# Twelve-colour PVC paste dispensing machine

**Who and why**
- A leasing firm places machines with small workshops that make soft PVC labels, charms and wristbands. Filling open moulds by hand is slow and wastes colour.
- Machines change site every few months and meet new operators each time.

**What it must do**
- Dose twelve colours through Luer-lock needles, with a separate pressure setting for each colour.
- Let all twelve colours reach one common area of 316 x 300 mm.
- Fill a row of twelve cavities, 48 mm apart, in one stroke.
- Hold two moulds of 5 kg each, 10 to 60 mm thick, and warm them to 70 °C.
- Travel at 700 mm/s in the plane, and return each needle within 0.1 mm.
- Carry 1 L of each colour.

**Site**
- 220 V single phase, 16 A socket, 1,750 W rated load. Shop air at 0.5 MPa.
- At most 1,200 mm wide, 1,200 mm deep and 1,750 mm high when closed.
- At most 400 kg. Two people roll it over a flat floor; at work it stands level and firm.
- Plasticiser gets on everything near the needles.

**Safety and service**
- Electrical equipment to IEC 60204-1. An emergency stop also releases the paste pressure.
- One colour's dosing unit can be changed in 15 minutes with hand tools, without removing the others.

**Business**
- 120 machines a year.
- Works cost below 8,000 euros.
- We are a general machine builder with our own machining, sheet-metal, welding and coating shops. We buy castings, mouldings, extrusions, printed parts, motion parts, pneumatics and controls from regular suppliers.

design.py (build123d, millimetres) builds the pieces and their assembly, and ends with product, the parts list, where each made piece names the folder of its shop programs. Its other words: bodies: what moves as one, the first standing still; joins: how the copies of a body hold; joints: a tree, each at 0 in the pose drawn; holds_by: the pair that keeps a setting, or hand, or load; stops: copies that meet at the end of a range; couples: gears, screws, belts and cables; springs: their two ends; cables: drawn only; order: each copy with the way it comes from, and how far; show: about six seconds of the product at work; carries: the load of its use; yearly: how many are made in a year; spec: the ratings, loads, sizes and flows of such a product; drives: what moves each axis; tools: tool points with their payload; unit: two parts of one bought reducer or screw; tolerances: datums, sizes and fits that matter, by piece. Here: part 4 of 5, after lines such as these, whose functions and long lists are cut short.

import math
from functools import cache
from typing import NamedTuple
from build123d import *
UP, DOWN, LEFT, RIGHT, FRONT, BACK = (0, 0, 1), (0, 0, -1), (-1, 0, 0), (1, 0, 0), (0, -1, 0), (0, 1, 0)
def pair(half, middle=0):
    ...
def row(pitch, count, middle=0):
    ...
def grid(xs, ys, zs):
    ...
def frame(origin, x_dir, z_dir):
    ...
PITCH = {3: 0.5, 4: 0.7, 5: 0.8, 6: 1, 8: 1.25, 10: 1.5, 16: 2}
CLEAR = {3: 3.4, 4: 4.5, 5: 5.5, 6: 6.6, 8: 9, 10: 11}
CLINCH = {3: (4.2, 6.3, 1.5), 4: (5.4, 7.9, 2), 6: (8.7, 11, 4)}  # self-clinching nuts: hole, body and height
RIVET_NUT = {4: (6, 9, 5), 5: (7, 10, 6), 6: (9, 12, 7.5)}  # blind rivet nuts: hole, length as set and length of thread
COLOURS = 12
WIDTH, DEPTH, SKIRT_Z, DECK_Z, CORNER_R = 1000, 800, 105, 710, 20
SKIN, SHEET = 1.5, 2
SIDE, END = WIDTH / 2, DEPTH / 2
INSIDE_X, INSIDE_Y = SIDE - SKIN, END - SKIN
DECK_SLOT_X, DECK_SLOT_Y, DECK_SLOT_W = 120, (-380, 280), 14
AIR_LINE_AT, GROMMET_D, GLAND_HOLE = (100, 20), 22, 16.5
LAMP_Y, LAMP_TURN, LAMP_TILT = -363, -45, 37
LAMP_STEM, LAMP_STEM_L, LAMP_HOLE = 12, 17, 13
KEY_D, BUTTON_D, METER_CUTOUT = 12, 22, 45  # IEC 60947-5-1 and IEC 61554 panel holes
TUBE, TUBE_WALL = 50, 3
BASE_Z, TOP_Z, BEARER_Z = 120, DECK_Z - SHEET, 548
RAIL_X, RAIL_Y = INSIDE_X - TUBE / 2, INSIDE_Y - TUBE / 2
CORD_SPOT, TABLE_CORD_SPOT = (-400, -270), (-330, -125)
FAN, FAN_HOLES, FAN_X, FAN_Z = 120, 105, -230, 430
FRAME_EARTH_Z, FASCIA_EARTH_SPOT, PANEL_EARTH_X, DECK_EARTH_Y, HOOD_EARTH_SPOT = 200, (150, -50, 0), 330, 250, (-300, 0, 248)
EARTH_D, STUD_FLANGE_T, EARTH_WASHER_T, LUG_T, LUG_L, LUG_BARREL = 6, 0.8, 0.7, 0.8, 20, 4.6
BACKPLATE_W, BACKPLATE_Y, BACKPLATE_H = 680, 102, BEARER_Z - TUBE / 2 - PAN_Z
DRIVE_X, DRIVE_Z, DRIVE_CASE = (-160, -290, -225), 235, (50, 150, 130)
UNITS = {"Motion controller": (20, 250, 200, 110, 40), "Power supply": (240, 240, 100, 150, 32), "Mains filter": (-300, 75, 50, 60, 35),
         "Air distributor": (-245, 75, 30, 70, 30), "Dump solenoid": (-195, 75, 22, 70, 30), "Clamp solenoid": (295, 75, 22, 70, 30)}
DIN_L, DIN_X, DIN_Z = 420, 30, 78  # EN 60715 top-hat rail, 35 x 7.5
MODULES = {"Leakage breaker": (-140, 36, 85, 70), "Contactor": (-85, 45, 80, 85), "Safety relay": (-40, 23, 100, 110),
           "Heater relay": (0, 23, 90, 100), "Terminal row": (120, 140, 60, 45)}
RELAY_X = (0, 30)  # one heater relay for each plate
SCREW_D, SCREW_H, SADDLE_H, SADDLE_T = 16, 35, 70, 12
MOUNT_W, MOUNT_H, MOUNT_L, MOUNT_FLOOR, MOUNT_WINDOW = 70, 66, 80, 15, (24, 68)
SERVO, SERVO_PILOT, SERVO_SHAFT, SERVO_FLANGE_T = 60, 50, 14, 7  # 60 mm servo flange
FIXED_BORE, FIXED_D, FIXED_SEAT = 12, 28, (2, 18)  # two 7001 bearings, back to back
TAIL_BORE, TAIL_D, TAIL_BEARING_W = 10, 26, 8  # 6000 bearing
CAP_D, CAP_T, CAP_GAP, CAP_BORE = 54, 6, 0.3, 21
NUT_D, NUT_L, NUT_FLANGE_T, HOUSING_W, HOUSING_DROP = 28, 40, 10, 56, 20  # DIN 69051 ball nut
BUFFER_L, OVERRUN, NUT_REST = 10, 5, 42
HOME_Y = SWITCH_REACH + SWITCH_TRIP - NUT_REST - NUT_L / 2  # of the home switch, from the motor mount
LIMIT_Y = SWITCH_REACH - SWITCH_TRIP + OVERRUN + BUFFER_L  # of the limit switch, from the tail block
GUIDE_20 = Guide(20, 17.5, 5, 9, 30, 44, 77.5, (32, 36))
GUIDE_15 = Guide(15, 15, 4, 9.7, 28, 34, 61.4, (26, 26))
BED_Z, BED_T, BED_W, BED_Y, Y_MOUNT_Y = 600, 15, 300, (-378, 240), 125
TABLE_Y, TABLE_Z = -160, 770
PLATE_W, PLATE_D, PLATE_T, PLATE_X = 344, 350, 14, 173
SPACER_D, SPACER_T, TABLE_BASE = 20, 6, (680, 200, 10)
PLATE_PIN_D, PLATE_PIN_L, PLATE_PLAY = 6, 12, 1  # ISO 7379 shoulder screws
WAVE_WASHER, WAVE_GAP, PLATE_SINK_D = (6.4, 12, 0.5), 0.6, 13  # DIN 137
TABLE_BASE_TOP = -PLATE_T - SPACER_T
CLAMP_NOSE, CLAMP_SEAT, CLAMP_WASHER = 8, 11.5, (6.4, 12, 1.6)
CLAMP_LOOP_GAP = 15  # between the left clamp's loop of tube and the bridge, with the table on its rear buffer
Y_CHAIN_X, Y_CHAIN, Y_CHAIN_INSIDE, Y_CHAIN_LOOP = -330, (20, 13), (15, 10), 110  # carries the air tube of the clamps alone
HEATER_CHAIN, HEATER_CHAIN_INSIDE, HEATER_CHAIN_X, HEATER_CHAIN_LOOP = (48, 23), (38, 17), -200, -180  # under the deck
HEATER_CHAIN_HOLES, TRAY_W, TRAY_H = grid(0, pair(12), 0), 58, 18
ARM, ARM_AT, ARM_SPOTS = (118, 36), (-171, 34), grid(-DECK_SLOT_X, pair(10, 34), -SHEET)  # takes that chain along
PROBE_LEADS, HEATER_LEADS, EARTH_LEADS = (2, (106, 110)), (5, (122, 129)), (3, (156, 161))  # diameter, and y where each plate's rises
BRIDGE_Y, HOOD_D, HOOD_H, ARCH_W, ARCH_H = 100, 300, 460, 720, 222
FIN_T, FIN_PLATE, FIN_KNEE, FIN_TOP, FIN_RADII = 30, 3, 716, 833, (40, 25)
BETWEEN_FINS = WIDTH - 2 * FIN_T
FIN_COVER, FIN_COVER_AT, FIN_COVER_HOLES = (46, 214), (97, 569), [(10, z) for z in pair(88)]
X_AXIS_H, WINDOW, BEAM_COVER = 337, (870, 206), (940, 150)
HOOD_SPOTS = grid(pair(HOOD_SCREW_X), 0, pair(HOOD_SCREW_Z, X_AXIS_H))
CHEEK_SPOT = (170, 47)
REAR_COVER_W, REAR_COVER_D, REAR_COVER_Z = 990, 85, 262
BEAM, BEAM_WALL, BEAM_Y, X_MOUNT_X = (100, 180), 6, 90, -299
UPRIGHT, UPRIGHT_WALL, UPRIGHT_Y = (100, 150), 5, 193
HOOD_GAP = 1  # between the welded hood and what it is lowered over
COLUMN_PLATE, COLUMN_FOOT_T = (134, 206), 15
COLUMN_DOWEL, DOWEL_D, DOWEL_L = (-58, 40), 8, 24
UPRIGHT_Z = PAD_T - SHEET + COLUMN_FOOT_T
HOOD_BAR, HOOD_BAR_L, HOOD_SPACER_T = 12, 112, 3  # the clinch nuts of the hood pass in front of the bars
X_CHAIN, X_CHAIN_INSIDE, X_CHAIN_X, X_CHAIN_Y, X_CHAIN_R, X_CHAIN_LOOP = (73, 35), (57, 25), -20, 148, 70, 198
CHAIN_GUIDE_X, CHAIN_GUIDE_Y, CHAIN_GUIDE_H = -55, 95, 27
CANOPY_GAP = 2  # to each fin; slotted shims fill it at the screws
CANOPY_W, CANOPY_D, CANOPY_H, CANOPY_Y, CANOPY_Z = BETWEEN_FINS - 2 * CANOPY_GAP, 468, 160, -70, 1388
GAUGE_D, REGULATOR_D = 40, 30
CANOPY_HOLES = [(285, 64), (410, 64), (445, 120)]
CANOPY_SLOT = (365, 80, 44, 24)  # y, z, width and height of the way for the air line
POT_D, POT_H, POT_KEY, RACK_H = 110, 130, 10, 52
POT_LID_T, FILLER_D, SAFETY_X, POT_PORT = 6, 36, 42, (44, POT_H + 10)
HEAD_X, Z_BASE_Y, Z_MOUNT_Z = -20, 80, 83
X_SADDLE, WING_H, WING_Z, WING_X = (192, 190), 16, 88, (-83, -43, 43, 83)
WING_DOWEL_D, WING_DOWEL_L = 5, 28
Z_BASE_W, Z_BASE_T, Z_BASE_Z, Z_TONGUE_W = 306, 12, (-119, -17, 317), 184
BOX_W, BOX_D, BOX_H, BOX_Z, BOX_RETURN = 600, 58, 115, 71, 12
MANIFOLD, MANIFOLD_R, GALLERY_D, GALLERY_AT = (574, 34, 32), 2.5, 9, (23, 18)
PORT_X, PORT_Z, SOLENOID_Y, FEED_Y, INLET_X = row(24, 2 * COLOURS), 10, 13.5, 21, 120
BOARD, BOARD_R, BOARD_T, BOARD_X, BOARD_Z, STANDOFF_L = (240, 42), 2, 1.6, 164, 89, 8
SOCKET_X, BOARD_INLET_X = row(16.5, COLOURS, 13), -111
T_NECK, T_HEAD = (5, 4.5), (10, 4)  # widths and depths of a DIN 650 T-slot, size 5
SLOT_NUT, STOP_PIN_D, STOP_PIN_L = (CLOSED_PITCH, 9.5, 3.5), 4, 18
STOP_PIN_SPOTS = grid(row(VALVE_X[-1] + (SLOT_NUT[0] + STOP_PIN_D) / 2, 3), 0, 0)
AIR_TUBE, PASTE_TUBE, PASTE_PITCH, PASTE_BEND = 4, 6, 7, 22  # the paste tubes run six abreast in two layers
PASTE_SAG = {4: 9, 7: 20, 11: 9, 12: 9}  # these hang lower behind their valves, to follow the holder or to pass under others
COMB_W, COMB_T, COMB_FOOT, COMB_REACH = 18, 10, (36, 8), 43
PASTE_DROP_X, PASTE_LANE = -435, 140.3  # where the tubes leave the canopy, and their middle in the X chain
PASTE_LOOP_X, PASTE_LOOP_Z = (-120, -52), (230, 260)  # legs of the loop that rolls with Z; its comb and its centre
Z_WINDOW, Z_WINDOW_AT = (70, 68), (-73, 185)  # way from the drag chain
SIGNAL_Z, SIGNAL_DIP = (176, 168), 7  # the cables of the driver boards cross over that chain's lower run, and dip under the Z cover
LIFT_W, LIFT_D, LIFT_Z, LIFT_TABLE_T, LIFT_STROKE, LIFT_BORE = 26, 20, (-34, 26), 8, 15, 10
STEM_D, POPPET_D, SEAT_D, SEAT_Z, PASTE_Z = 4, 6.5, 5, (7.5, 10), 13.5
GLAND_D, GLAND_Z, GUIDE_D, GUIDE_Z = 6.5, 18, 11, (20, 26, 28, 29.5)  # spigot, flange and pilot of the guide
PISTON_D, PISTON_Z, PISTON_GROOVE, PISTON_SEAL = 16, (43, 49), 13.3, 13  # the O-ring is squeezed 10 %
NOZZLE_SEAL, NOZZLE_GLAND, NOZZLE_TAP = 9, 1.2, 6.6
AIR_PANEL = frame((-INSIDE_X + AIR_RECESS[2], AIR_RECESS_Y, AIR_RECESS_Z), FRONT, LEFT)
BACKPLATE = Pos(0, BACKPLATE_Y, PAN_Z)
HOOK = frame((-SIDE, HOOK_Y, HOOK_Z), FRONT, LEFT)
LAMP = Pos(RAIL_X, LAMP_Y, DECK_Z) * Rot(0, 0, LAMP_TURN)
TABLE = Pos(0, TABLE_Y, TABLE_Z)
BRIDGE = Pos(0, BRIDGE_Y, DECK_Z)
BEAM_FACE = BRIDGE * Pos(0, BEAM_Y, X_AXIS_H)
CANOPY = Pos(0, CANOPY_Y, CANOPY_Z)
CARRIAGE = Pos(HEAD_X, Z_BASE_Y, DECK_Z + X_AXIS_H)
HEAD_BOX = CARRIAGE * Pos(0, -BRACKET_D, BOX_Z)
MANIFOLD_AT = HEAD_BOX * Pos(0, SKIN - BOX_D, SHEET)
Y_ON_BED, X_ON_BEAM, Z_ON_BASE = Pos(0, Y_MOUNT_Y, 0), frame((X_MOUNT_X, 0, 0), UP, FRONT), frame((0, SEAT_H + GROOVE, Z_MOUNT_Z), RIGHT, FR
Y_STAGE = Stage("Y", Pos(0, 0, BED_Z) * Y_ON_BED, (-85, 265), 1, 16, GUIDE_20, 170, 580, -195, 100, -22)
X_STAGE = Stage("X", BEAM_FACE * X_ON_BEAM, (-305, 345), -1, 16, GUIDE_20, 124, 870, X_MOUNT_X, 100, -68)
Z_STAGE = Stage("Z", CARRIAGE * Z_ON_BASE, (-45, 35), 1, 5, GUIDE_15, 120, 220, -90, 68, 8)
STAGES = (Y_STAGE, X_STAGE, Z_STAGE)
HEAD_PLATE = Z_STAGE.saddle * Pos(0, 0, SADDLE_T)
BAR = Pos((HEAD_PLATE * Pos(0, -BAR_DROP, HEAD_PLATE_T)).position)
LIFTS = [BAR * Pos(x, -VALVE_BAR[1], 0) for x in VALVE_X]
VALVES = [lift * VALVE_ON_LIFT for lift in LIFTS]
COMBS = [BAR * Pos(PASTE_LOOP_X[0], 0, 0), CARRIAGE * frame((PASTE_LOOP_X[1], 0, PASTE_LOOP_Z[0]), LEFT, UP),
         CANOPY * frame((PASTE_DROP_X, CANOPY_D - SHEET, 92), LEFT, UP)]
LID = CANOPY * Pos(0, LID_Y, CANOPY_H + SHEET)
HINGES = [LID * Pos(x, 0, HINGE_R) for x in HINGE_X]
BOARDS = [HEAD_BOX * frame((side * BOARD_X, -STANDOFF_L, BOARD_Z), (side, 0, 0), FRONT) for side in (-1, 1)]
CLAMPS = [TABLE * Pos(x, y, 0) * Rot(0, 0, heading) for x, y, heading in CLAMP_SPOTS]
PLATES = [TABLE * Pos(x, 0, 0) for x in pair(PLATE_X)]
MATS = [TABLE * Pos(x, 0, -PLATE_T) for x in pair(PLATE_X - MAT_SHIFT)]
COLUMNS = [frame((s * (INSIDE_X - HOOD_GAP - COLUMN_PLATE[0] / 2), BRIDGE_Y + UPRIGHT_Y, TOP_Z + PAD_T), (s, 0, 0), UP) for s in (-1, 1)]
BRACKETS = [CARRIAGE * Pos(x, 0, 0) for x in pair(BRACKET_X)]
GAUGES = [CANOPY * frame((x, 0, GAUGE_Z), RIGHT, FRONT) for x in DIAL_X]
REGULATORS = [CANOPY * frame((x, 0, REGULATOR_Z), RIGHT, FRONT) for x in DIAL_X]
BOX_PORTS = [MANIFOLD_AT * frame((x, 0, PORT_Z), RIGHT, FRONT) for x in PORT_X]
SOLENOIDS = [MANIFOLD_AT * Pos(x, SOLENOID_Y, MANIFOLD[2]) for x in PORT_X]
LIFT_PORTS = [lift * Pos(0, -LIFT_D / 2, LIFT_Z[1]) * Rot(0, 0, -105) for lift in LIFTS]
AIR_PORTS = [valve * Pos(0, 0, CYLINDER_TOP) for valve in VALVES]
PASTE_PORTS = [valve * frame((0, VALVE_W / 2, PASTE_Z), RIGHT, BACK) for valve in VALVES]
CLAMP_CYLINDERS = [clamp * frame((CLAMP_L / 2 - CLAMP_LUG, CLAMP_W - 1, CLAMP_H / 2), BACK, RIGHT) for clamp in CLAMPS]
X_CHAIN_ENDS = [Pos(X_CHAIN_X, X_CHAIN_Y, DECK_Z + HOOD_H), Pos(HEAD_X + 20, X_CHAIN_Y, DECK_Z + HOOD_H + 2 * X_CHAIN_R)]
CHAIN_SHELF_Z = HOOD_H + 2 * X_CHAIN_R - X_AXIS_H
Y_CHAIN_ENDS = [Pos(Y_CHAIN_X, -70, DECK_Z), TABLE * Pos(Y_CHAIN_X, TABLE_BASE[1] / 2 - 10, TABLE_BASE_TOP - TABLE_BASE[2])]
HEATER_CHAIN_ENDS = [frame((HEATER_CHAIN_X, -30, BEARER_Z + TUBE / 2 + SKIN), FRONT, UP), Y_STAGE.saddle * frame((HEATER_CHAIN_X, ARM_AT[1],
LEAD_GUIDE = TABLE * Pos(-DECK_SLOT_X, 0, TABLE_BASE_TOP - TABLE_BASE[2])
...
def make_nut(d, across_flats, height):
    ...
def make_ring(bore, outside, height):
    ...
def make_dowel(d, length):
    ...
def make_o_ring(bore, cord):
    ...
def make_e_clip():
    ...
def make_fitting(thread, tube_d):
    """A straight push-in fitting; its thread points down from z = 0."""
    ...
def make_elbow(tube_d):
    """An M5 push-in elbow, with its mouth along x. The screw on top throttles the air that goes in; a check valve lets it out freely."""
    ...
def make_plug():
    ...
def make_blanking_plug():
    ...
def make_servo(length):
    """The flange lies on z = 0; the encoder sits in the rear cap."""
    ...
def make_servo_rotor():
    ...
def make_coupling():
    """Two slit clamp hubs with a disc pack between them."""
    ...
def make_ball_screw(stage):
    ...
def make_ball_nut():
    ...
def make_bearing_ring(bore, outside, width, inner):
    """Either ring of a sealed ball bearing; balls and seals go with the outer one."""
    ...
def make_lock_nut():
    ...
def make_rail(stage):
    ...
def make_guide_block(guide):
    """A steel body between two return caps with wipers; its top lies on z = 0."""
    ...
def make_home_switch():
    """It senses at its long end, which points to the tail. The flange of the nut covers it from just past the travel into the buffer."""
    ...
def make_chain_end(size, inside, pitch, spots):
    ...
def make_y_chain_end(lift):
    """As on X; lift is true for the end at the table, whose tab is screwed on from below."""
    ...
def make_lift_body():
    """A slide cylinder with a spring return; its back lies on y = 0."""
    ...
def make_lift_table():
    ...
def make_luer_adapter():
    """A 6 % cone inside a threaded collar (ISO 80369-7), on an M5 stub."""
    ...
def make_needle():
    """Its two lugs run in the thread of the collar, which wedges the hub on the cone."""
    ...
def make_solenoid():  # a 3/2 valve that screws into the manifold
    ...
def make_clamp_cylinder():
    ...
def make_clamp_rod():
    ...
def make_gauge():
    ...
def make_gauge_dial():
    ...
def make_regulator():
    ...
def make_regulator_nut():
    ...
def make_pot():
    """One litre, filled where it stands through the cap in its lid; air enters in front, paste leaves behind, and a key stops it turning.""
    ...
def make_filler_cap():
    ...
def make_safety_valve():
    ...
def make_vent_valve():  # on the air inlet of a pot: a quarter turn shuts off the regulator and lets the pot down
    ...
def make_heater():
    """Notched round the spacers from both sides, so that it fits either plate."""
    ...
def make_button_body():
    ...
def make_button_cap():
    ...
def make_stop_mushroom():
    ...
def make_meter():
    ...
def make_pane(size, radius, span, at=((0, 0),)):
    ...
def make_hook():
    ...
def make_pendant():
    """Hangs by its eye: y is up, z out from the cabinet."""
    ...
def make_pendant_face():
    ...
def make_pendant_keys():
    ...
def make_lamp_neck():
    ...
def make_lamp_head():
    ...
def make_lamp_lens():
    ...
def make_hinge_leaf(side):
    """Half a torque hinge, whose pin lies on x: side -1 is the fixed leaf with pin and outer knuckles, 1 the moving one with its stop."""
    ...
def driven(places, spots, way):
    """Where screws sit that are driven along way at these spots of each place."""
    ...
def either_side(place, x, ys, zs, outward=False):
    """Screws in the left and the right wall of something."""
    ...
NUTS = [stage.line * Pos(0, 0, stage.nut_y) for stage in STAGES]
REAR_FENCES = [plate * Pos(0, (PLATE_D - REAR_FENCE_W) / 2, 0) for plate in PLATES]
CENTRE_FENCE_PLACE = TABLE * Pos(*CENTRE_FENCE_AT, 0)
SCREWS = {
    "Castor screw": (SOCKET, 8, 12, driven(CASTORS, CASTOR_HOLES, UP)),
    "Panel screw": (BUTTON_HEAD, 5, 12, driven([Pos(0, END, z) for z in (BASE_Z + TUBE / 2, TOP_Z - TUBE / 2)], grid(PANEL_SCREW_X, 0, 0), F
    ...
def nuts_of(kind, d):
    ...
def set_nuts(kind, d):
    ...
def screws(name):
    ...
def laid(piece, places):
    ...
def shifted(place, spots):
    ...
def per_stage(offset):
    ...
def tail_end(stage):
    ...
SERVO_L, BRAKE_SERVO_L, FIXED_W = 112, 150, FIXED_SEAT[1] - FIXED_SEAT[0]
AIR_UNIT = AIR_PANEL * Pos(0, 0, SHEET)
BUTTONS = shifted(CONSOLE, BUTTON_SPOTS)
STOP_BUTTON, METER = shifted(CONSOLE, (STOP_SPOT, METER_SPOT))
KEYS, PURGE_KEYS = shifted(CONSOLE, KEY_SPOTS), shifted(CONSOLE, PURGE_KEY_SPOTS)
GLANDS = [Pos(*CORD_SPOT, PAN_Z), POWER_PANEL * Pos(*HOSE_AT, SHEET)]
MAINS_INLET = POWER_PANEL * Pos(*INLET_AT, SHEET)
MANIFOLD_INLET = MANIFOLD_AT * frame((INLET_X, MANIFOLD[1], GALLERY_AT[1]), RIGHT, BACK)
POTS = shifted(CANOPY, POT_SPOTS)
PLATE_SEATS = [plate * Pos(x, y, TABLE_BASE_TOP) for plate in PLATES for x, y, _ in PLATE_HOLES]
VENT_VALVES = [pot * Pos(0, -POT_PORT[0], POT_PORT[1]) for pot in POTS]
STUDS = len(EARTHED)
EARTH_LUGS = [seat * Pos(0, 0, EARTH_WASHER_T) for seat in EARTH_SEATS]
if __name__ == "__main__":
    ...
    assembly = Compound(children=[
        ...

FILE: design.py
        *laid(make_button_body(), BUTTONS),  # Push button
        BUTTONS[0] * make_button_cap(),  # Yellow cap-1
        *laid(make_button_cap(), BUTTONS[1:3]),  # Red cap
        BUTTONS[3] * make_button_cap(),  # Green cap-1
        STOP_BUTTON * make_button_body(),  # Emergency stop button-1
        STOP_BUTTON * make_stop_mushroom(),  # Stop mushroom-1
        *laid(make_nut(BUTTON_D, 26, 5), [button * Pos(0, 0, -SKIN - 5) for button in (*BUTTONS, STOP_BUTTON)]),  # Button nut
        METER * make_meter(),  # Temperature controller-1
        METER * make_pane((39.8, 39.8), 1, (4, 5)),  # Controller display-1
        HOOK * make_pendant(),  # Pendant-1
        HOOK * make_pendant_face(),  # Pendant face-1
        HOOK * make_pane((65.8, 57.8), 2, (39, 39.8), [(0, -58)]),  # Pendant screen-1
        HOOK * make_pendant_keys(),  # Pendant keys-1
        HOOK * make_hook(),  # Pendant hook-1
        LAMP * make_lamp_neck(),  # Lamp neck-1
        LAMP * make_lamp_head(),  # Lamp head-1
        LAMP * make_lamp_lens(),  # Lamp lens-1
        LAMP * Pos(0, 0, -SHEET - TUBE_WALL - 10.8) * Rot(0, 0, -LAMP_TURN) * make_nut(LAMP_STEM, 18, 10.8),  # Lamp nut-1
        *laid(make_motor_mount(), [stage.base for stage in STAGES]),  # Motor mount
        *laid(make_mount_pad(), [stage.base for stage in STAGES[:2]]),  # Mount pad
        *laid(make_bearing_cap(), per_stage(0)),  # Bearing cap
        *laid(make_tail_block(), [stage.tail for stage in STAGES]),  # Tail block
        *laid(make_tail_pad(), [stage.tail for stage in STAGES[:2]]),  # Tail pad
        *laid(make_nut_housing(), [stage.base * Pos(0, stage.nut_y, SCREW_H) for stage in STAGES]),  # Nut housing
        *laid(make_bearing_ring(FIXED_BORE, FIXED_D, FIXED_W, True), per_stage(FIXED_SEAT[0])),  # Fixed bearing inner
        *laid(make_bearing_ring(FIXED_BORE, FIXED_D, FIXED_W, False), per_stage(FIXED_SEAT[0])),  # Fixed bearing outer
        *laid(make_bearing_ring(TAIL_BORE, TAIL_D, TAIL_BEARING_W, True), per_stage(tail_end)),  # Tail bearing inner
        *laid(make_bearing_ring(TAIL_BORE, TAIL_D, TAIL_BEARING_W, False), per_stage(tail_end)),  # Tail bearing outer
        *laid(make_e_clip(), per_stage(lambda stage: tail_end(stage) - 1)),  # Tail clip
        *laid(make_lock_nut(), per_stage(FIXED_SEAT[1])),  # Lock nut
        *laid(make_coupling(), per_stage(0)),  # Coupling
        *laid(make_ring(SCREW_D + 3, NUT_D, BUFFER_L), per_stage(-CAP_GAP - CAP_T - BUFFER_L) + per_stage(lambda stage: stage.tail_y)),  # End buffer
        *laid(make_home_switch(), [stage.base * Pos(0, HOME_Y, 0) for stage in STAGES]),  # Home switch
        *laid(make_home_switch(), [stage.tail * Pos(0, LIMIT_Y, 0) for stage in STAGES]),  # Limit switch
        *laid(make_servo(SERVO_L), per_stage(MOUNT_L)[:2]),  # Servo
        *laid(make_servo_rotor(), per_stage(MOUNT_L)[:2]),  # Servo rotor
        Z_STAGE.line * Pos(0, 0, MOUNT_L) * make_servo(BRAKE_SERVO_L),  # Brake servo-1
        Z_STAGE.line * Pos(0, 0, MOUNT_L) * make_servo_rotor(),  # Brake servo rotor-1
        Y_STAGE.line * make_ball_screw(Y_STAGE),  # Y ball screw-1
        X_STAGE.line * make_ball_screw(X_STAGE),  # X ball screw-1
        Z_STAGE.line * make_ball_screw(Z_STAGE),  # Z ball screw-1
        NUTS[0] * make_ball_nut(),  # Y ball nut-1
        NUTS[1] * make_ball_nut(),  # X ball nut-1
        NUTS[2] * make_ball_nut(),  # Z ball nut-1
        *laid(make_rail(Y_STAGE), Y_STAGE.rails),  # Y rail
        *laid(make_rail(X_STAGE), X_STAGE.rails),  # X rail
        *laid(make_rail(Z_STAGE), Z_STAGE.rails),  # Z rail
        *laid(make_guide_block(GUIDE_20), shifted(Y_STAGE.saddle, Y_STAGE.block_spots)),  # Y block
        *laid(make_guide_block(GUIDE_20), shifted(X_STAGE.saddle, X_STAGE.block_spots)),  # X block
        *laid(make_guide_block(GUIDE_15), shifted(Z_STAGE.saddle, Z_STAGE.block_spots)),  # Z block
        *laid(make_y_rail_bar(), Y_STAGE.rails),  # Y rail bar
        *laid(make_x_rail_bar(), X_STAGE.rails),  # X rail bar
        *laid(make_z_rail_bar(), Z_STAGE.rails),  # Z rail bar
        Pos(0, 0, BED_Z) * make_bed(),  # Bed-1
        Y_STAGE.saddle * make_y_saddle(),  # Y saddle-1
        Y_STAGE.saddle * make_chain_arm(),  # Chain arm-1
        Pos(HEATER_CHAIN_X, 0, BEARER_Z + TUBE / 2) * make_chain_tray(),  # Chain tray-1
        *laid(make_chain_end(HEATER_CHAIN, HEATER_CHAIN_INSIDE, 20, HEATER_CHAIN_HOLES), HEATER_CHAIN_ENDS),  # Heater chain end
        *laid(make_riser(), shifted(Y_STAGE.saddle, grid(pair(DECK_SLOT_X), 0, SADDLE_T))),  # Riser
        TABLE * Pos(0, 0, TABLE_BASE_TOP) * make_table_base(),  # Table base-1
        LEAD_GUIDE * make_lead_guide(),  # Lead guide-1
        *laid(make_ring(CLEAR[6], SPACER_D, SPACER_T), PLATE_SEATS),  # Insulating spacer
        *laid(make_shoulder_screw(), PLATE_SEATS),  # Plate screw
        *laid(make_ring(*WAVE_WASHER), [seat * Pos(0, 0, PLATE_PIN_L - WAVE_GAP) for seat in PLATE_SEATS]),  # Plate spring washer
        *laid(make_heater(), MATS),  # Heater mat
        *laid(make_mould_plate(), PLATES),  # Mould plate
        *laid(make_rear_fence(), REAR_FENCES),  # Rear fence
        CENTRE_FENCE_PLACE * make_centre_fence(),  # Centre fence-1
        *laid(make_clamp_block(), CLAMPS),  # Clamp block
        *laid(make_ring(*CLAMP_WASHER), [clamp * Pos(0, 0, CLAMP_SEAT) for clamp in CLAMPS]),  # Clamp washer
        *laid(make_clamp_cylinder(), CLAMP_CYLINDERS),  # Clamp cylinder
        *laid(make_clamp_rod(), CLAMP_CYLINDERS),  # Clamp rod
        Y_CHAIN_ENDS[0] * make_y_chain_end(False),  # Y chain fixed end-1
        Y_CHAIN_ENDS[1] * make_y_chain_end(True),  # Y chain moving end-1
        *laid(make_column_foot(), COLUMNS),  # Column foot
        *laid(make_dowel(DOWEL_D, DOWEL_L), [column * Pos(*COLUMN_DOWEL, COLUMN_FOOT_T - DOWEL_L) for column in COLUMNS]),  # Dowel
        *laid(make_upright(), shifted(BRIDGE, grid(pair(INSIDE_X - HOOD_GAP - UPRIGHT[0] / 2), UPRIGHT_Y, UPRIGHT_Z))),  # Upright
        *laid(make_ring(5.3, 10, HOOD_GAP), either_side(BRIDGE, INSIDE_X - HOOD_GAP, *CHEEK_SPOT)),  # Cheek washer
        BEAM_FACE * Pos(0, BEAM[0] / 2, 0) * make_beam(),  # Beam-1
        *laid(make_hood_bar(), shifted(BRIDGE * Pos(0, SHEET + HOOD_SPACER_T, 0), HOOD_SPOTS)),  # Hood bar
        *laid(make_ring(CLEAR[4], 10, HOOD_SPACER_T), driven(BRIDGE * Pos(0, SHEET, 0), HOOD_SPOTS, FRONT)),  # Hood spacer
        BRIDGE * make_arch_liner(),  # Arch liner-1
        BRIDGE * make_portal_front(),  # Portal front-1
        BRIDGE * Pos(0, HOOD_D, 0) * make_portal_rear(),  # Portal rear-1
        *laid(make_cheek(), shifted(BRIDGE, grid(pair(SIDE - SKIN / 2), 0, 0))),  # Cheek
        *laid(make_fin_edge(), shifted(BRIDGE, grid(pair((BETWEEN_FINS / 2 + FIN_PLATE + INSIDE_X) / 2), 0, 0))),  # Fin edge
        *laid(make_fin_plate(), shifted(BRIDGE, grid(pair((BETWEEN_FINS + FIN_PLATE) / 2), 0, 0))),  # Fin plate

        *laid(make_fin_cover(), shifted(BRIDGE, grid(pair((BETWEEN_FINS - SKIN) / 2), *FIN_COVER_AT))),  # Fin cover
        BRIDGE * Pos(0, 0, HOOD_H) * make_beam_top(),  # Beam top-1
        BRIDGE * Pos(0, CHAIN_GUIDE_Y, HOOD_H) * make_chain_guide(),  # Chain guide-1
        BRIDGE * Pos(0, 0, X_AXIS_H) * make_beam_cover(),  # Beam cover-1
        BRIDGE * Pos(0, HOOD_D, REAR_COVER_Z) * make_rear_cover(),  # Rear cover-1
        *laid(make_rear_cover_end(), shifted(BRIDGE, grid(pair((REAR_COVER_W + SKIN) / 2), HOOD_D, REAR_COVER_Z))),  # Rear cover end
        *laid(make_chain_end(X_CHAIN, X_CHAIN_INSIDE, 25, CHAIN_HOLES), X_CHAIN_ENDS),  # X chain end
        CANOPY * make_canopy_skin(),  # Canopy skin-1
        CANOPY * make_canopy_floor(),  # Canopy floor-1
        CANOPY * Pos(0, CANOPY_D, 0) * make_canopy_back(),  # Canopy back-1
        LID * make_canopy_top(),  # Canopy top-1
        LID * make_canopy_lid(),  # Canopy lid-1
        *laid(make_hinge_leaf(-1), HINGES),  # Hinge fixed leaf
        *laid(make_hinge_leaf(1), HINGES),  # Hinge moving leaf
        *laid(make_slotted_shim(), shifted(CANOPY, [(x, y, z) for x in pair((CANOPY_W + CANOPY_GAP) / 2) for y, z in CANOPY_HOLES])),  # Canopy shim
        CANOPY * make_pot_rack(),  # Pot rack-1
        *laid(make_pot(), POTS),  # Paste pot
        *laid(make_filler_cap(), [pot * Pos(0, 0, POT_H) for pot in POTS]),  # Filler cap
        *laid(make_safety_valve(), [pot * Pos(SAFETY_X, 0, POT_H) for pot in POTS]),  # Pot safety valve
        *laid(make_vent_valve(), VENT_VALVES),  # Pot vent valve
        *laid(make_gauge(), GAUGES),  # Gauge
        *laid(make_gauge_dial(), GAUGES),  # Gauge dial
        *laid(make_ring(GAUGE_D, 50, 6), [gauge * Pos(0, 0, -SHEET - 6) for gauge in GAUGES]),  # Gauge nut
        *laid(make_regulator(), REGULATORS),  # Regulator
        *laid(make_regulator_nut(), REGULATORS),  # Regulator nut
        REGULATORS[-1] * frame((28, 0, -25), UP, RIGHT) * make_blanking_plug(),  # Blanking plug-1
        *laid(make_tube_comb(), COMBS),  # Tube comb
        X_STAGE.saddle * make_x_saddle(),  # X saddle-1
        *laid(make_wing(), shifted(CARRIAGE, grid(0, Z_BASE_T, pair(WING_Z)))),  # Wing
        *laid(make_dowel(WING_DOWEL_D, WING_DOWEL_L), driven(CARRIAGE, grid(0, Z_BASE_T / 2, pair(WING_Z)), FRONT)),  # Wing dowel
        CARRIAGE * make_z_base(),  # Z base-1
        *laid(make_box_bracket(), BRACKETS),  # Box bracket
        CARRIAGE * Pos(20, Z_BASE_T, CHAIN_SHELF_Z) * make_chain_bracket(),  # Chain bracket-1
        CARRIAGE * make_z_cover(),  # Z cover-1
        *laid(make_z_cover_side(), shifted(CARRIAGE, grid(pair((Z_BASE_W + SKIN) / 2), 0, 0))),  # Z cover side
        HEAD_BOX * make_head_box(),  # Head box-1
        *laid(make_head_box_end(), [HEAD_BOX * frame((s * BOX_W / 2, 0, BOX_H / 2), (s, 0, 0), (0, 0, s)) for s in (-1, 1)]),  # Head box end
        HEAD_BOX * Pos(0, -BOX_D, 0) * make_head_box_lid(),  # Head box lid-1
        *laid(make_ring(3, 4.2, STANDOFF_L), driven(HEAD_BOX, standoff_spots(0), BACK)),  # Standoff
        *laid(make_driver_board(), BOARDS),  # Driver board
        MANIFOLD_AT * make_manifold(),  # Manifold-1
        *laid(make_plug(), [MANIFOLD_AT * frame((s * MANIFOLD[0] / 2, *GALLERY_AT), UP, (s, 0, 0)) for s in (-1, 1)]),  # Gallery plug
        MANIFOLD_INLET * make_fitting(10, 8),  # Inlet fitting-1
        *laid(make_solenoid(), SOLENOIDS),  # Solenoid
        *laid(make_fitting(5, AIR_TUBE), BOX_PORTS),  # Box fitting
        Z_STAGE.saddle * make_z_slide(),  # Z slide-1
        HEAD_PLATE * make_head_plate(),  # Head plate-1
        BAR * make_valve_bar(),  # Valve bar-1
        *laid(make_slot_nut(), [lift * frame((0, T_NECK[1], 0), RIGHT, FRONT) for lift in LIFTS]),  # Slot nut
        *laid(make_dowel(STOP_PIN_D, STOP_PIN_L), driven(BAR, STOP_PIN_SPOTS, BACK)),  # Stop pin
        *laid(make_lift_body(), LIFTS),  # Lift cylinder
        *laid(make_lift_table(), LIFTS),  # Lift table
        *laid(make_elbow(AIR_TUBE), LIFT_PORTS),  # Lift elbow
        *laid(make_valve_block(), VALVES),  # Valve block
        *laid(make_valve_cylinder(), VALVES),  # Valve cylinder
        *laid(make_valve_piston(), VALVES),  # Valve piston
        *laid(make_valve_stem(), VALVES),  # Valve stem
        *laid(make_valve_guide(), VALVES),  # Valve guide
        *laid(make_valve_seat(), VALVES),  # Valve seat
        *laid(make_nozzle(), VALVES),  # Nozzle
        *laid(make_luer_adapter(), VALVES),  # Luer lock
        *laid(make_needle(), VALVES),  # Needle
        *laid(make_o_ring(NOZZLE_SEAL, 1.5), [valve * Pos(0, 0, SEAT_Z[0] - NOZZLE_GLAND / 2) for valve in VALVES]),  # Nozzle seal
        *laid(make_o_ring(NOZZLE_SEAL, 1.5), [valve * Pos(0, 0, SEAT_Z[1] - NOZZLE_GLAND / 2) for valve in VALVES]),  # Seat seal
        *laid(make_valve_spring(), [valve * Pos(0, 0, GUIDE_Z[-1]) for valve in VALVES]),  # Valve spring
        *laid(make_o_ring(STEM_D, 1.5), [valve * Pos(0, 0, GLAND_Z + 1) for valve in VALVES]),  # Stem seal
        *laid(make_o_ring(PISTON_SEAL, 1.5), [valve * Pos(0, 0, sum(PISTON_Z) / 2) for valve in VALVES]),  # Piston seal
        *laid(make_fitting(5, AIR_TUBE), AIR_PORTS),  # Valve fitting
        *laid(make_fitting(5, PASTE_TUBE), PASTE_PORTS),  # Paste fitting
        *set_nuts("Clinch", 3),  # Clinch nut M3
        *set_nuts("Clinch", 4),  # Clinch nut M4
        *set_nuts("Clinch", 6),  # Clinch nut M6
        *set_nuts("Rivet", 4),  # Rivet nut M4
        *set_nuts("Rivet", 5),  # Rivet nut M5
        *set_nuts("Rivet", 6),  # Rivet nut M6
        *screws("Castor screw"),  # Castor screw
        *screws("Panel screw"),  # Panel screw
        *screws("Fan screw"),  # Fan screw
        *screws("Deck screw"),  # Deck screw
        *screws("Hatch screw"),  # Hatch screw
        *screws("Fascia screw"),  # Fascia screw
        *screws("Air unit screw"),  # Air unit screw
        *screws("Inlet screw"),  # Inlet screw
        *screws("Unit screw"),  # Unit screw
        *screws("DIN rail screw"),  # DIN rail screw
        *screws("Backplate foot screw"),  # Backplate foot screw
        *screws("Backplate top screw"),  # Backplate top screw
        *screws("Channel screw"),  # Channel screw
        *screws("Runner screw"),  # Runner screw
        *screws("Bed screw"),  # Bed screw
        *screws("Column screw"),  # Column screw
        *screws("Y rail screw"),  # Y rail screw
        *screws("X rail screw"),  # X rail screw
        *screws("Z rail screw"),  # Z rail screw
        *screws("Y block screw"),  # Y block screw
        *screws("X block screw"),  # X block screw
        *screws("Z block screw"),  # Z block screw
        *screws("Mount screw"),  # Mount screw
        *screws("Tail screw"),  # Tail screw
        *screws("Home screw"),  # Home screw
        *screws("Limit screw"),  # Limit screw
        *screws("Bearing cap screw"),  # Bearing cap screw
        *screws("Servo screw"),  # Servo screw
        *screws("Nut screw"),  # Nut screw
        *screws("Housing screw"),  # Housing screw
        *screws("Riser foot screw"),  # Riser foot screw
        *screws("Riser top screw"),  # Riser top screw
        *screws("Earth screw"),  # Earth screw
        *screws("Rear fence screw"),  # Rear fence screw
        *screws("Centre fence screw"),  # Centre fence screw
        *screws("Clamp screw"),  # Clamp screw
        *screws("Y chain screw"),  # Y chain screw
        *screws("Lead guide screw"),  # Lead guide screw
        *screws("Heater chain screw"),  # Heater chain screw
        *screws("Chain arm screw"),  # Chain arm screw
        *screws("X chain screw"),  # X chain screw
        *screws("Hood screw"),  # Hood screw
        *screws("Liner screw"),  # Liner screw
        *screws("Beam top screw"),  # Beam top screw
        *screws("Beam cover screw"),  # Beam cover screw
        *screws("Cheek screw"),  # Cheek screw
        *screws("Fin cover screw"),  # Fin cover screw
        *screws("Rear lap screw"),  # Rear lap screw
        *screws("Rear flange screw"),  # Rear flange screw
        *screws("Canopy screw"),  # Canopy screw
        *screws("Hinge screw"),  # Hinge screw
        *screws("Comb screw"),  # Comb screw
        *screws("Wing screw"),  # Wing screw
        *screws("Bracket screw"),  # Bracket screw
        *screws("Chain bracket screw"),  # Chain bracket screw
        *screws("Z cover screw"),  # Z cover screw
        *screws("Box screw"),  # Box screw
        *screws("Board screw"),  # Board screw
        *screws("Manifold screw"),  # Manifold screw
        *screws("Box lid screw"),  # Box lid screw
        *screws("Head plate screw"),  # Head plate screw
        *screws("Bar screw"),  # Bar screw
        *screws("Lift screw"),  # Lift screw
        *screws("Valve screw"),  # Valve screw
    ])


# ---------------------------------------------------------------- cables and tubes


def at(place, *spot):
    return tuple((place * Pos(*spot)).position)


def cable(d, finish, *way, radius=None):
    """A cable along straight runs with round corners. A body's name holds for the corners after it; a corner's fourth value is its own radius."""
    corners = []
    for item in way:
        if isinstance(item, str):
            body = item
        else:
            corners.append((body, Vector(item[:3]), item[3] if len(item) > 3 else radius or 3.5 * d))
    runs = [b[1] - a[1] for a, b in zip(corners, corners[1:])]
    through = [(*corners[0][:2], runs[0])]
    for i, ((body, corner, bend), before, after) in enumerate(zip(corners[1:], runs, runs[1:])):
        room = min(before.length * (0.5 if i else 1), after.length * (0.5 if i < len(runs) - 2 else 1))
        back = min(bend * math.tan(math.radians(before.get_angle(after)) / 2), room)
        through += [(body, corner - before.normalized() * back, before), (body, corner + after.normalized() * back, after)]
    through.append((*corners[-1][:2], runs[-1]))
    kept = [step for step, following in zip(through, through[1:]) if (step[1] - following[1]).length > 0.5] + through[-1:]
    return {"d": d, "finish": finish, "through": [[body, [round(v, 1) for v in point], [round(v, 3) for v in run.normalized()]] for body, point, run in kept]}


def abreast(offset, *way):
    """The way of one line of a flat bundle whose middle follows these corners; offset is its place in the bundle at the start."""
    corners = [Vector(item[:3]) for item in way if not isinstance(item, str)]
    runs = [(b - a).normalized() for a, b in zip(corners, corners[1:])]
    turns, offset, own = zip(corners, runs[:1] + runs, runs + runs[-1:]), Vector(offset), []
    for item in way:
        if not isinstance(item, str):
            corner, before, after = next(turns)
            mitre = offset - before * (offset.dot(after) / (1 + before.dot(after)))
            radius = [middle - offset.dot((after - before * after.dot(before)).normalized()) for middle in item[3:]]
            item, offset = (*(corner + mitre), *radius), mitre - after * mitre.dot(after)
        own.append(item)
    return own


BLACK, GREY, RED, BLUE, ORANGE, EARTH = "black rubber", "grey plastic", "#f0453c plastic", "#4a74e6 plastic", "#e8771e plastic", "green and yellow plastic"
CHAIN_LOW = DECK_Z + HOOD_H + X_CHAIN[1] / 2
CHAIN_HIGH = CHAIN_LOW + 2 * X_CHAIN_R
CHAIN_LEVEL = CHAIN_HIGH - DECK_Z - X_AXIS_H
TRUNK_Y = 300  # plane behind the backplate in which the cabinet's wiring runs
FIN_LANE = -SIDE + FIN_T / 2 - 1  # where the air line rises inside the left fin


def plug(name, x=0, tier=0):
    """The mouth of a plug on a backplate unit, and the corner behind it."""
    if name in UNITS:
        middle, z, _, height, depth = UNITS[name]
        mouth = at(BACKPLATE, middle + x, depth + 10, z + tier * height / 3)
    elif name in MODULES:
        middle, _, height, depth = MODULES[name]
        mouth = at(BACKPLATE, middle + x, 0.65 * depth, DIN_Z + tier * (height / 4 + 11))
    else:
        mouth = at(BACKPLATE, DRIVE_X["YXZ".index(name)] + x, DRIVE_CASE[2] + 10, DRIVE_Z + tier * DRIVE_CASE[1] / 3)
    return mouth, (mouth[0], TRUNK_Y, mouth[2])


def link(d, finish, start, end):
    return cable(d, finish, "frame", *start, *end[::-1])


def up_the_upright(source, x, y, z):
    """From a plug on the backplate up through the left upright."""
    mouth, corner = source
    return ["frame", mouth, (corner[0], y, corner[2]), (x, y, corner[2]), (x, y, z)]


def x_chain_loop(lane, layer=0):
    """A layer lies that much nearer to the middle of the loop."""
    apex, bend = X_CHAIN_LOOP + X_CHAIN_R - layer, X_CHAIN_R - layer
    return [(apex, lane, CHAIN_LOW + layer, bend), (apex, lane, CHAIN_HIGH - layer, bend), "carriage", (HEAD_X + 84, lane, CHAIN_HIGH - layer)]


def head_feed(d, finish, source, stack, layer, y, z, *tail):
    """From the cabinet, behind the beam and round the X chain in one of two stacks; then through the Z base at height z, and forward as far as y."""
    shaft, crossing, rise, lane = ((-426, 1062, -95, 165), (-414, 1050, -85, 172.8))[stack]
    behind, drop, rear = 314 + 1.2 * layer, -87 + 1.2 * layer, lane - Z_BASE_Y
    spots = [(drop, rear, CHAIN_LEVEL - layer), (drop, rear, z), (drop, y, z), *[spot if len(spot) > 1 else (*spot, y, z) for spot in tail]]
    return cable(d, finish, *up_the_upright(source, shaft, behind, crossing), (rise, behind, crossing), (rise, behind, CHAIN_LOW + layer), (rise, lane, CHAIN_LOW + layer),
                 *x_chain_loop(lane, layer), *[at(CARRIAGE, *spot) for spot in spots])


def servo_plug(stage, z, out=0):
    return at(stage.line, -SERVO / 2 - 12 - out, 0, MOUNT_L + z)


def x_servo_cables():
    """Over the beam and past the end of the upper rail: power into the rear of its plug, the encoder from above."""
    power, encoder = [at(X_STAGE.line, -SERVO / 2 - 6, 0, MOUNT_L + z) for z in (78, 54)], [servo_plug(X_STAGE, SERVO_L - 17)]
    over = DECK_Z + HOOD_H - 16
    return [cable(d, finish, *up_the_upright(plug("X", 0, tier), -438, y, 1000), (end[0][0], y, 1080), (end[0][0], y, over), (*end[0][:2], over), *end)
            for d, finish, tier, y, end in ((7, ORANGE, -1, 302, power), (6, BLACK, 1, 314, encoder))]


def switch_leads():
    """Home and limit switches of Y and X."""
    y_home, x_home = (at(stage.base, 6, HOME_Y, 9) for stage in STAGES[:2])
    y_limit, x_limit = (at(stage.tail, 6, LIMIT_Y, 9) for stage in STAGES[:2])
    over, level, face = DECK_Z + X_AXIS_H + BEAM[1] / 2 + 3, x_home[2] + 37, x_home[1]
    return [*[cable(3, BLACK, "frame", *plug("Motion controller", socket, 1), (x, TRUNK_Y, end[2]), (x, *end[1:]), end) for socket, x, end in ((50, 55, y_home), (58, 64, y_limit))],
            *[cable(3, BLACK, *up_the_upright(plug("Motion controller", socket, 1), -414, y, over), (x, y, over), (x, face, over), (x, face, level), (end[0], face, level), end)
              for socket, y, x, end in ((-65, 331, -466, x_home), (-60, 336, 466, x_limit))]]


def y_servo_cable(d, finish, tier, z):
    corner, (mouth, behind) = servo_plug(Y_STAGE, z, 50), plug("Y", 0, tier)
    return cable(d, finish, "frame", mouth, behind, (corner[0], *behind[1:]), corner, servo_plug(Y_STAGE, z))


def to_console(d, source, x, target):
    """Round the side of the backplate and over the front bearer to the underside of the fascia."""
    mouth, corner = source
    under = (target[0], target[1] + 6, target[2] - 6 * d)
    return cable(d, GREY, "frame", mouth, corner, (x, TRUNK_Y, corner[2]), (x, -280, corner[2]), (x, -280, 605), (x, -420, 605), under, target)


def daisy(places, depth):
    """From each switch to the next: the harness of signal cores, which leaves one at each, and the common 24 V wire."""
    return [cable(d, finish, "frame", at(a, 2, y, -depth), at(a, 2, y, -depth - 5 * d), at(b, -2, y, -depth - 5 * d), at(b, -2, y, -depth))
            for a, b in zip(places, places[1:]) for d, finish, y in ((3, GREY, 1.5), (1.5, RED, -2))]


def y_chain_loop(x):
    low, high = DECK_Z + Y_CHAIN[1] / 2, at(Y_CHAIN_ENDS[1], 0, 0, Y_CHAIN[1] / 2)[2]
    bend = (high - low) / 2
    return [(Y_CHAIN_X + x, Y_CHAIN_LOOP + bend, z, bend) for z in (low, high)]


def heater_chain_loop(x):
    low, high = (at(end, 0, 0, HEATER_CHAIN[1] / 2)[2] for end in HEATER_CHAIN_ENDS)
    bend = (high - low) / 2
    return [(HEATER_CHAIN_X + x, HEATER_CHAIN_LOOP - bend, z, bend) for z in (low, high)]


def to_hot_plate(leads, k, finish, source, lane, end):
    """From the backplate along the tray, round the heater chain, and up through the lead guide."""
    (lower, upper), d, y = heater_chain_loop(lane), leads[0], TABLE_Y + leads[1][k]
    x, low, high = lower[0], lower[2], upper[2]
    return cable(d, finish, "frame", *source, (x, TRUNK_Y, low), lower, upper, "table", (x, TABLE_Y + ARM_AT[1] + 20, high), (x, y, high - 6),
                 (-DECK_SLOT_X, y, high - 6), (-DECK_SLOT_X, y, end[2]), end)


def valve_tubes(i):
    """Blue works the lift and red the valve."""
    lift, tubes = f"lift {i + 1}", []
    for finish, port, body, approach in ((BLUE, BOX_PORTS[2 * i], f"holder {i + 1}", [at(LIFT_PORTS[i], 46, 0, 9), at(LIFT_PORTS[i], 14, 0, 9)]),
                                         (RED, BOX_PORTS[2 * i + 1], lift, [at(AIR_PORTS[i], 0, 0, 58), at(AIR_PORTS[i], 0, 0, 14)])):
        bow = 80 if finish == BLUE else 94  # the bow pays out the strokes of Z and lift, and the setting of the holder
        tubes.append(cable(AIR_TUBE, finish, "carriage", at(port, 0, 0, 14), at(port, 0, 0, bow), at(port, 0, -100, bow), body, *approach, radius=90))
    return tubes


def paste_tube(i):
    """One unbroken tube from a valve to its pot, which can be drawn out alone; its free arc behind the valve pays out the lift's stroke."""
    column, lane = (-1, 3 - i) if i < 4 else (1, i - 4) if i < 10 else (-1, i - 6)
    (down, up), centre, bend = PASTE_LOOP_X, PASTE_LOOP_Z[1], PASTE_BEND + PASTE_PITCH / 2
    loop, wide, rear, floor = (up - down) / 2, PASTE_BEND + 2.5 * PASTE_PITCH, PASTE_LANE - Z_BASE_Y, DECK_Z + HOOD_H + 12
    drop, turn = at(COMBS[2], 0, COMB_REACH, 0), PASTE_DROP_X + 2 * wide
    carried = [(down, -COMB_REACH, centre + loop, loop), (up, -COMB_REACH, centre + loop, loop), (up, -COMB_REACH, Z_WINDOW_AT[1], wide),
               (up, rear, Z_WINDOW_AT[1], wide), (up, rear, CHAIN_LEVEL, bend)]
    lower, upper, _, chain_end = x_chain_loop(PASTE_LANE)
    way = abreast((column * PASTE_PITCH / 2, row(PASTE_PITCH, COLOURS // 2)[lane], 0), at(COMBS[0], 0, COMB_REACH, COMB_T / 2),
                  "carriage", *[(*at(CARRIAGE, *spot), radius) for *spot, radius in carried], chain_end, "frame", upper, lower, (X_CHAIN_X - 20, PASTE_LANE, CHAIN_LOW),
                  (-200, PASTE_LANE, floor), (turn, PASTE_LANE, floor, wide), (turn, drop[1], floor, wide), (*drop[:2], floor, bend), drop)
    start, outlet = at(PASTE_PORTS[i], 0, 0, 14), at(POTS[i], 0, *POT_PORT)
    (x, y, _), (top_x, top_y, _) = way[0], way[-1]
    level = start[2] - LIFT_STROKE / 2 - PASTE_SAG.get(i + 1, 0)
    layer = outlet[2] + math.copysign(8, PASTE_DROP_X - top_x)
    along = [(outlet[0] - 55, top_y, layer)] if i else []
    return cable(PASTE_TUBE, "clear", f"lift {i + 1}", start, f"holder {i + 1}", *[(start[0], y, level)] * (abs(start[0] - x) > PASTE_PITCH), "head", (x, y, level), *way,
                 (top_x, top_y, layer), *along, (outlet[0], top_y, outlet[2]), outlet, radius=PASTE_BEND)


def pot_tubes(i):
    regulator, inlet = REGULATORS[i], at(VENT_VALVES[i], 0, -24, 0)
    rise = at(regulator, 0, 0, -76)
    return [cable(AIR_TUBE, BLUE, "frame", at(regulator, 0, 28, -35), at(GAUGES[i], 0, -16, -35)),
            cable(AIR_TUBE, BLUE, "frame", at(regulator, 0, 0, -58), rise, (inlet[0], rise[1], inlet[2]), inlet)]


def solenoid_leads(i):
    """Both wires of a coil, to the two pins of its socket."""
    board, leads = i // COLOURS, []
    socket = SOCKET_X[i % COLOURS if board else COLOURS - 1 - i]
    for finish, pin in zip((RED, BLACK), pair(1.25)):
        top, mouth = at(SOLENOIDS[i], pin * (2 * board - 1), 0, 38), at(BOARDS[board], socket + pin, 0, BOARD_T + 8)
        leads.append(cable(1.4, finish, "carriage", top, (*top[:2], mouth[2]), (mouth[0], mouth[1] - 9, mouth[2]), mouth))
    return leads


def signal_cable(board, layer, z):
    side = 2 * board - 1
    mouth = at(CARRIAGE.inverse() * BOARDS[board], BOARD_INLET_X - 8, 0, BOARD_T + 5)
    return head_feed(6, GREY, plug("Motion controller", 20 * side, 1), 1, layer, -71, z, (8 * side, -71, z - SIGNAL_DIP), (8 * side, *mouth[1:]), mouth)


def head_lines():
    """In the X chain they lie behind the paste tubes."""
    power, encoder = (at(CARRIAGE.inverse(), *servo_plug(Z_STAGE, z)) for z in (45, BRAKE_SERVO_L - 17))
    inlet = at(CARRIAGE.inverse() * MANIFOLD_INLET, 0, 0, 14)
    home, limit = (at(Z_ON_BASE, -6, y, 9) for y in (HOME_Y, Z_STAGE.tail_y + LIMIT_Y))
    return [
        head_feed(8, ORANGE, plug("Z", 0, -1), 0, 0, -79, power[2], (105,), (105, *power[1:]), power),
        head_feed(6, BLACK, plug("Z", 0, 1), 0, -7.5, -70, 200, (90,), (90, -70, 242), (90, *encoder[1:]), encoder),
        head_feed(8, BLUE, plug("Air distributor", 0, 1), 0, 8.2, -72, 191, (INLET_X,), (INLET_X, -72, inlet[2]), inlet),
        signal_cable(0, 8.5, SIGNAL_Z[0]), signal_cable(1, 2, SIGNAL_Z[1]),
        *[head_feed(3, BLACK, plug("Motion controller", socket, 1), 1, layer, -12, z, (x - 48, -12, z - 42), (x, end[1], z - 58), (x, *end[1:]), end)
          for socket, layer, z, x, end in ((-50, -3, 184, -41, home), (-45, -7, 180, -45, limit))],
    ]


def chain_loops():
    mouth = at(X_CHAIN_ENDS[0], 62, 0, 0)[0]
    fixed, moving = (at(end, 52, 0, 0)[1] for end in HEATER_CHAIN_ENDS)
    loops = [(y_chain_loop(x), 77, 65) for x in pair(9)] + [(heater_chain_loop(x), fixed, moving) for x in pair(21.5)]
    return [*[cable(22, "black plastic", "frame", (mouth, lane, CHAIN_LOW), *x_chain_loop(lane)) for lane in row(17, 4, X_CHAIN_Y)],
            *[cable(3, "black plastic", "frame", (lower[0], start, lower[2]), lower, upper, "table", (upper[0], end, upper[2])) for (lower, upper), start, end in loops]]


def table_lines():
    """Each plate has its own probe, heater lead and earth wire; a divider in the chain parts the probes from the mains."""
    lines = []
    for k, mat in enumerate(MATS):
        probe, heater = (at(mat, 12 - 24 * k, y, -4.5) for y in (108, 126))
        lines += [to_hot_plate(PROBE_LEADS, k, "#2f8f4a plastic", plug("Terminal row", -30 - 6 * k, 1), 16 - 4 * k, probe),
                  to_hot_plate(HEATER_LEADS, k, "white rubber", plug("Heater relay", RELAY_X[k], 1), 3 - 7 * k, heater),
                  to_hot_plate(EARTH_LEADS, k, EARTH, plug("Terminal row", -40 - 6 * k, -1), -11 - 5 * k, at(EARTH_LUGS[STUDS + k], LUG_L, 0, LUG_BARREL / 2))]
    return lines


def clamp_tubes():
    """From the solenoid up through the deck and round the Y chain; a tee under the left edge of the table parts it for both clamps.

    Both branches are tied together as far as the table enters the arch. The right one crosses low on the table base, away from the heaters.
    """
    (mouth, corner), (lower, upper) = plug("Clamp solenoid", 0, 1), y_chain_loop(0)
    left, right = ([at(cylinder, 0, 0, z) for z in (-110, -80)] for cylinder in CLAMP_CYLINDERS)
    side, hole, edge, under = -BACKPLATE_W / 2 - 20, TABLE_CORD_SPOT[1], PLATE_X + PLATE_W / 2 + 5, TABLE_Z - PLATE_T - 4
    tee, ahead = (-edge, -120, under), BRIDGE_Y - Y_STAGE.range[1] - OVERRUN - CLAMP_LOOP_GAP
    _, front, low = at(TABLE, 0, -TABLE_BASE[1] / 2 - AIR_TUBE, TABLE_BASE_TOP - TABLE_BASE[2] + AIR_TUBE / 2)
    return [cable(AIR_TUBE, "clear", "frame", mouth, corner, (side, TRUNK_Y, corner[2]), (side, hole, corner[2]), (Y_CHAIN_X, hole, 640), (Y_CHAIN_X, hole, lower[2] + 10),
                  (Y_CHAIN_X, hole + 60, lower[2] + 1), lower, upper, "table", (Y_CHAIN_X, -44, upper[2]), (Y_CHAIN_X, -58, under + 1), tee,
                  (-edge, ahead, under, 4 * AIR_TUBE), (-edge - 60, ahead - 20, under - 10), (-edge - 40, -270, TABLE_Z), (-edge + 40, -265, TABLE_Z + 14), *left, radius=40),
            cable(AIR_TUBE, "clear", "table", tee, (-edge, front, low), (edge, front, low), (edge, -300, low), (edge, -316, TABLE_Z + 16), *right)]

def earth_wires():
    """From the mains filter to the earth terminals; from there to frame, fascia, rear panel, deck and hood."""
    post, fascia, deck, panel, hood = ([at(lug, LUG_L + lead, 0, LUG_BARREL / 2) for lead in (25, 0)] for lug in EARTH_LUGS[:STUDS])
    mouth, corner = plug("Terminal row", 55, -1)
    return [link(3.5, EARTH, plug("Mains filter", 10, 1), plug("Terminal row", -20, -1)),
            cable(3.5, EARTH, "frame", *plug("Terminal row", 65, -1), (post[0][0], TRUNK_Y, FRAME_EARTH_Z), post[1]),
            cable(3.5, EARTH, "frame", mouth, corner, (430, *corner[1:]), (430, -280, corner[2]), (430, -280, 590), (430, -450, 590), (*fascia[0][:2], 590), *fascia),
            cable(3.5, EARTH, "frame", *plug("Terminal row", 45, -1), (PANEL_EARTH_X, TRUNK_Y, 420), (*panel[0][:2], 420), panel[1]),
            cable(3.5, EARTH, "frame", *plug("Terminal row", 35, -1), (300, TRUNK_Y + 30, 560), (deck[0][0], TRUNK_Y + 15, deck[0][2]), deck[1]),
            cable(3.5, EARTH, *up_the_upright(plug("Terminal row", 25, -1), -426, 338, 1000), (hood[0][0] - 20, hood[0][1], 1000), *hood)]


def cabinet_lines():
    inlet, cord, lead = at(MAINS_INLET, 9, 0, -28), at(MAINS_INLET, 9, 0, 62), at(GLANDS[1], 0, 0, 0)
    outlet = at(AIR_UNIT, 65, 20, 51)
    filter_in, distributor, tail = plug("Mains filter", 0, 1), plug("Air distributor", 0, -1), at(HOOK, 0, -244, 20)
    way_out, first, slot = at(AIR_PANEL, *AIR_LINE_AT, 0), at(REGULATORS[0], -28, 0, -25), CANOPY_Z + CANOPY_SLOT[1]
    return [
        cable(8, BLACK, "frame", cord, (cord[0] - 25, *cord[1:]), (cord[0] - 25, END + 20, cord[2] - 70), (-SIDE + 120, END + 60, 4), radius=80),
        cable(6, BLACK, "frame", *plug("Motion controller", -70, -1), (-380, *lead[1:]), (lead[0] - 60, *lead[1:]), (lead[0] - 60, END + 40, lead[2] - 90),
              (-SIDE + 100, END + 40, 3), radius=30),
        cable(7, BLACK, "frame", inlet, (filter_in[0][0], *inlet[1:]), filter_in[0]),
        link(6, BLACK, plug("Mains filter", 0, -1), plug("Leakage breaker", 0, -1)),
        link(6, BLACK, plug("Leakage breaker", 0, 1), plug("Contactor", -10, 1)),
        link(5, BLACK, plug("Leakage breaker", 10, 1), plug("Power supply", 0, -1)),
        *[link(5, BLACK, plug("Contactor", 0, -1), plug("Heater relay", x, -1)) for x in RELAY_X],
        link(4, GREY, plug("Contactor", 12, 1), plug("Safety relay", 0, 1)),
        *[link(6, BLACK, plug("Contactor", -12, -1), plug(axis, -8, 0)) for axis in "YXZ"],
        *[link(5, GREY, plug("Motion controller", x, 0), plug(axis, 10, 0)) for x, axis in zip((-60, -45, -30), "YXZ")],
        *[link(4, "yellow plastic", plug("Safety relay", -9, 1), plug(axis, 12, -1)) for axis in "YXZ"],
        link(5, GREY, plug("Power supply", 0, 1), plug("Terminal row", 50, 1)),
        link(5, GREY, plug("Terminal row", -50, 1), plug("Motion controller", 0, -1)),
        link(4, GREY, plug("Terminal row", -60, -1), plug("Safety relay", 5, -1)),
        link(4, GREY, plug("Safety relay", -5, -1), plug("Motion controller", 20, -1)),
        link(4, GREY, plug("Motion controller", 60, -1), plug("Clamp solenoid", 0, 0)),
        link(6, BLUE, plug("Air distributor", -6, 0), plug("Clamp solenoid", 0, -1)),
        link(8, BLUE, plug("Air distributor", 6, 0), plug("Dump solenoid", 0, -1)),
        link(4, GREY, plug("Safety relay", 0, -1), plug("Dump solenoid", 0, 0)),
        cable(3, BLACK, "frame", *plug("Terminal row", 0, 1), (FAN_X + 100, 385, FAN_Z), (FAN_X + FAN / 2, 385, FAN_Z)),
        y_servo_cable(7, ORANGE, -1, 45), y_servo_cable(6, BLACK, 1, SERVO_L - 17),
        *x_servo_cables(), *switch_leads(),
        cable(8, BLUE, "frame", outlet, (outlet[0], *way_out[1:]), (-355, *way_out[1:]), (-355, TRUNK_Y, distributor[0][2]), *distributor[::-1]),
        cable(8, BLUE, *up_the_upright(plug("Dump solenoid", 0, 1), -437, 334, 1010), (FIN_LANE, 340, 1120), (FIN_LANE, 385, 1350), (FIN_LANE, 385, slot), (FIN_LANE, 318, slot),
              (-458, 278, slot), (-458, *first[1:]), first),
        *[cable(8, BLUE, "frame", at(a, 28, 0, -25), at(b, -28, 0, -25)) for a, b in zip(REGULATORS, REGULATORS[1:])],
        cable(7, BLACK, "frame", tail, (tail[0], tail[1] - 6, 260), (tail[0] + 4, CORD_SPOT[1], 70), (*CORD_SPOT, 70), (*CORD_SPOT, 400), (-365, -150, 400), (-365, TRUNK_Y, 400),
              *plug("Motion controller", -30, -1)[::-1]),
        to_console(4, plug("Safety relay", -5, 1), 400, at(STOP_BUTTON, 0, 0, -48)),
        to_console(4, plug("Safety relay", 6, 1), 392, at(BUTTONS[0], 0, 4, -48)),
        to_console(4, plug("Motion controller", 30, 0), 385, at(BUTTONS[1], 0, 0, -48)),
        to_console(4, plug("Motion controller", 45, 0), 370, at(KEYS[-1], 0, 0, -24)),
        *[to_console(3, plug("Heater relay", x + 6, 1), 351 + 4 * k, at(METER, -8 * k, 0, -70)) for k, x in enumerate(RELAY_X)],
        *[to_console(4, plug("Motion controller", -15 * k, 0), -346 - 5 * k, at(key, 0, 0, -24)) for k, key in enumerate(PURGE_KEYS[5::6])],
        to_console(5, plug("Terminal row", -20, 1), 362, at(METER, 12, 0, -70)),
        *daisy(KEYS, 24), *daisy(PURGE_KEYS[:6], 24), *daisy(PURGE_KEYS[6:], 24), *daisy([BUTTONS[i] for i in (1, 0, 2, 3)], 48),
        cable(4, BLACK, "frame", *plug("Terminal row", 30, 1), (415, TRUNK_Y, 480), (415, -280, 480), (415, -280, 620), (RAIL_X, -465, 620), (RAIL_X, -465, TOP_Z - 36),
              (RAIL_X, LAMP_Y, TOP_Z - 36), at(LAMP, 0, 0, -LAMP_STEM_L)),
    ]


# ---------------------------------------------------------------- the product


def numbered(name, *numbers):
    return [f"{name}-{n}" for n in numbers]


def many(name, count=None):
    """All copies of a piece; screws are counted by their seats."""
    return numbered(name, *range(1, (count or len(SCREWS[name][3])) + 1))


def share(name, index, parts):
    """The screws of one of several like groups."""
    each = len(SCREWS[name][3]) // parts
    return many(name)[index * each:(index + 1) * each]


def ones(*names, number=1):
    return [f"{name}-{number}" for name in names]


def put(copies, way=None, travel=40):
    copies = [copies] if isinstance(copies, str) else copies
    return {"put": copies, "from": [round(v, 4) for v in way], "travel": travel} if way else {"put": copies}


def moved_in(copies, *path):
    return {"put": [copies] if isinstance(copies, str) else copies, "path": [list(move) for move in path]}


def screwed(name, copies=None):
    """One step for each direction in which these screws are driven."""
    _, _, length, places = SCREWS[name]
    steps = {}
    for copy, place in zip(many(name), places):
        if copies is None or copy in copies:
            steps.setdefault(tuple(round(v, 4) + 0.0 for v in Plane(place).z_dir), []).append(copy)
    return [put(group, way, length + 22) for way, group in steps.items()]


def group(name, steps, way=None, travel=100, path=None):
    return [{"group": name, "steps": steps}, moved_in("@" + name, *path) if path else put("@" + name, way, travel)]


NUT_COPIES = {f"{kind} nut M{d}-{n}": nut for kind, sizes in (("Clinch", CLINCH), ("Rivet", RIVET_NUT)) for d in sizes for n, nut in enumerate(nuts_of(kind, d), 1)}


def nuts_in(*hosts):
    return [copy for copy, nut in NUT_COPIES.items() if nut.host in hosts]


def nutted(*hosts):
    """One step for each direction from which the nuts of these copies are set."""
    steps = {}
    for copy in nuts_in(*hosts):
        steps.setdefault(tuple(round(v, 4) + 0.0 for v in Plane(NUT_COPIES[copy].place).z_dir), []).append(copy)
    return [put(copies, way, 14) for way, copies in steps.items()]


def with_nuts(host, way=None, travel=40, path=None):
    """A sheet that goes in with its nuts already pressed."""
    return group(f"nutted {host.lower()}", [put(host), *nutted(host)], way, travel, path)


def thread(d, spots, way, length, male=False, pitch=None):
    return [{"male": male, "d": d, "pitch": pitch or PITCH[d], "from": list(spot), "to": list(Vector(spot) + Vector(way) * length)} for spot in spots]


def male(d, start, end, pitch=None):
    return thread(d, [(0, 0, start)], UP if end > start else DOWN, abs(end - start), True, pitch)


def female(d, start, end, pitch=None):
    return thread(d, [(0, 0, start)], UP if end > start else DOWN, abs(end - start), False, pitch)


def servo_of(k):
    return (f"Servo-{k + 1}", f"Servo rotor-{k + 1}") if k < 2 else ("Brake servo-1", "Brake servo rotor-1")


def stage_fixed(k):
    name = STAGES[k].name
    return [*ones("Motor mount", "Bearing cap", "Tail block", "Fixed bearing outer", "Tail bearing outer", "Home switch", "Limit switch", number=k + 1), servo_of(k)[0],
            *numbered("End buffer", k + 1, k + 4), *many(f"{name} rail", 2), *many(f"{name} rail bar", 2), *many(f"{name} rail screw"),
            *[copy for screw in ("Mount screw", "Tail screw", "Home screw", "Limit screw", "Bearing cap screw", "Servo screw") for copy in share(screw, k, 3)]]
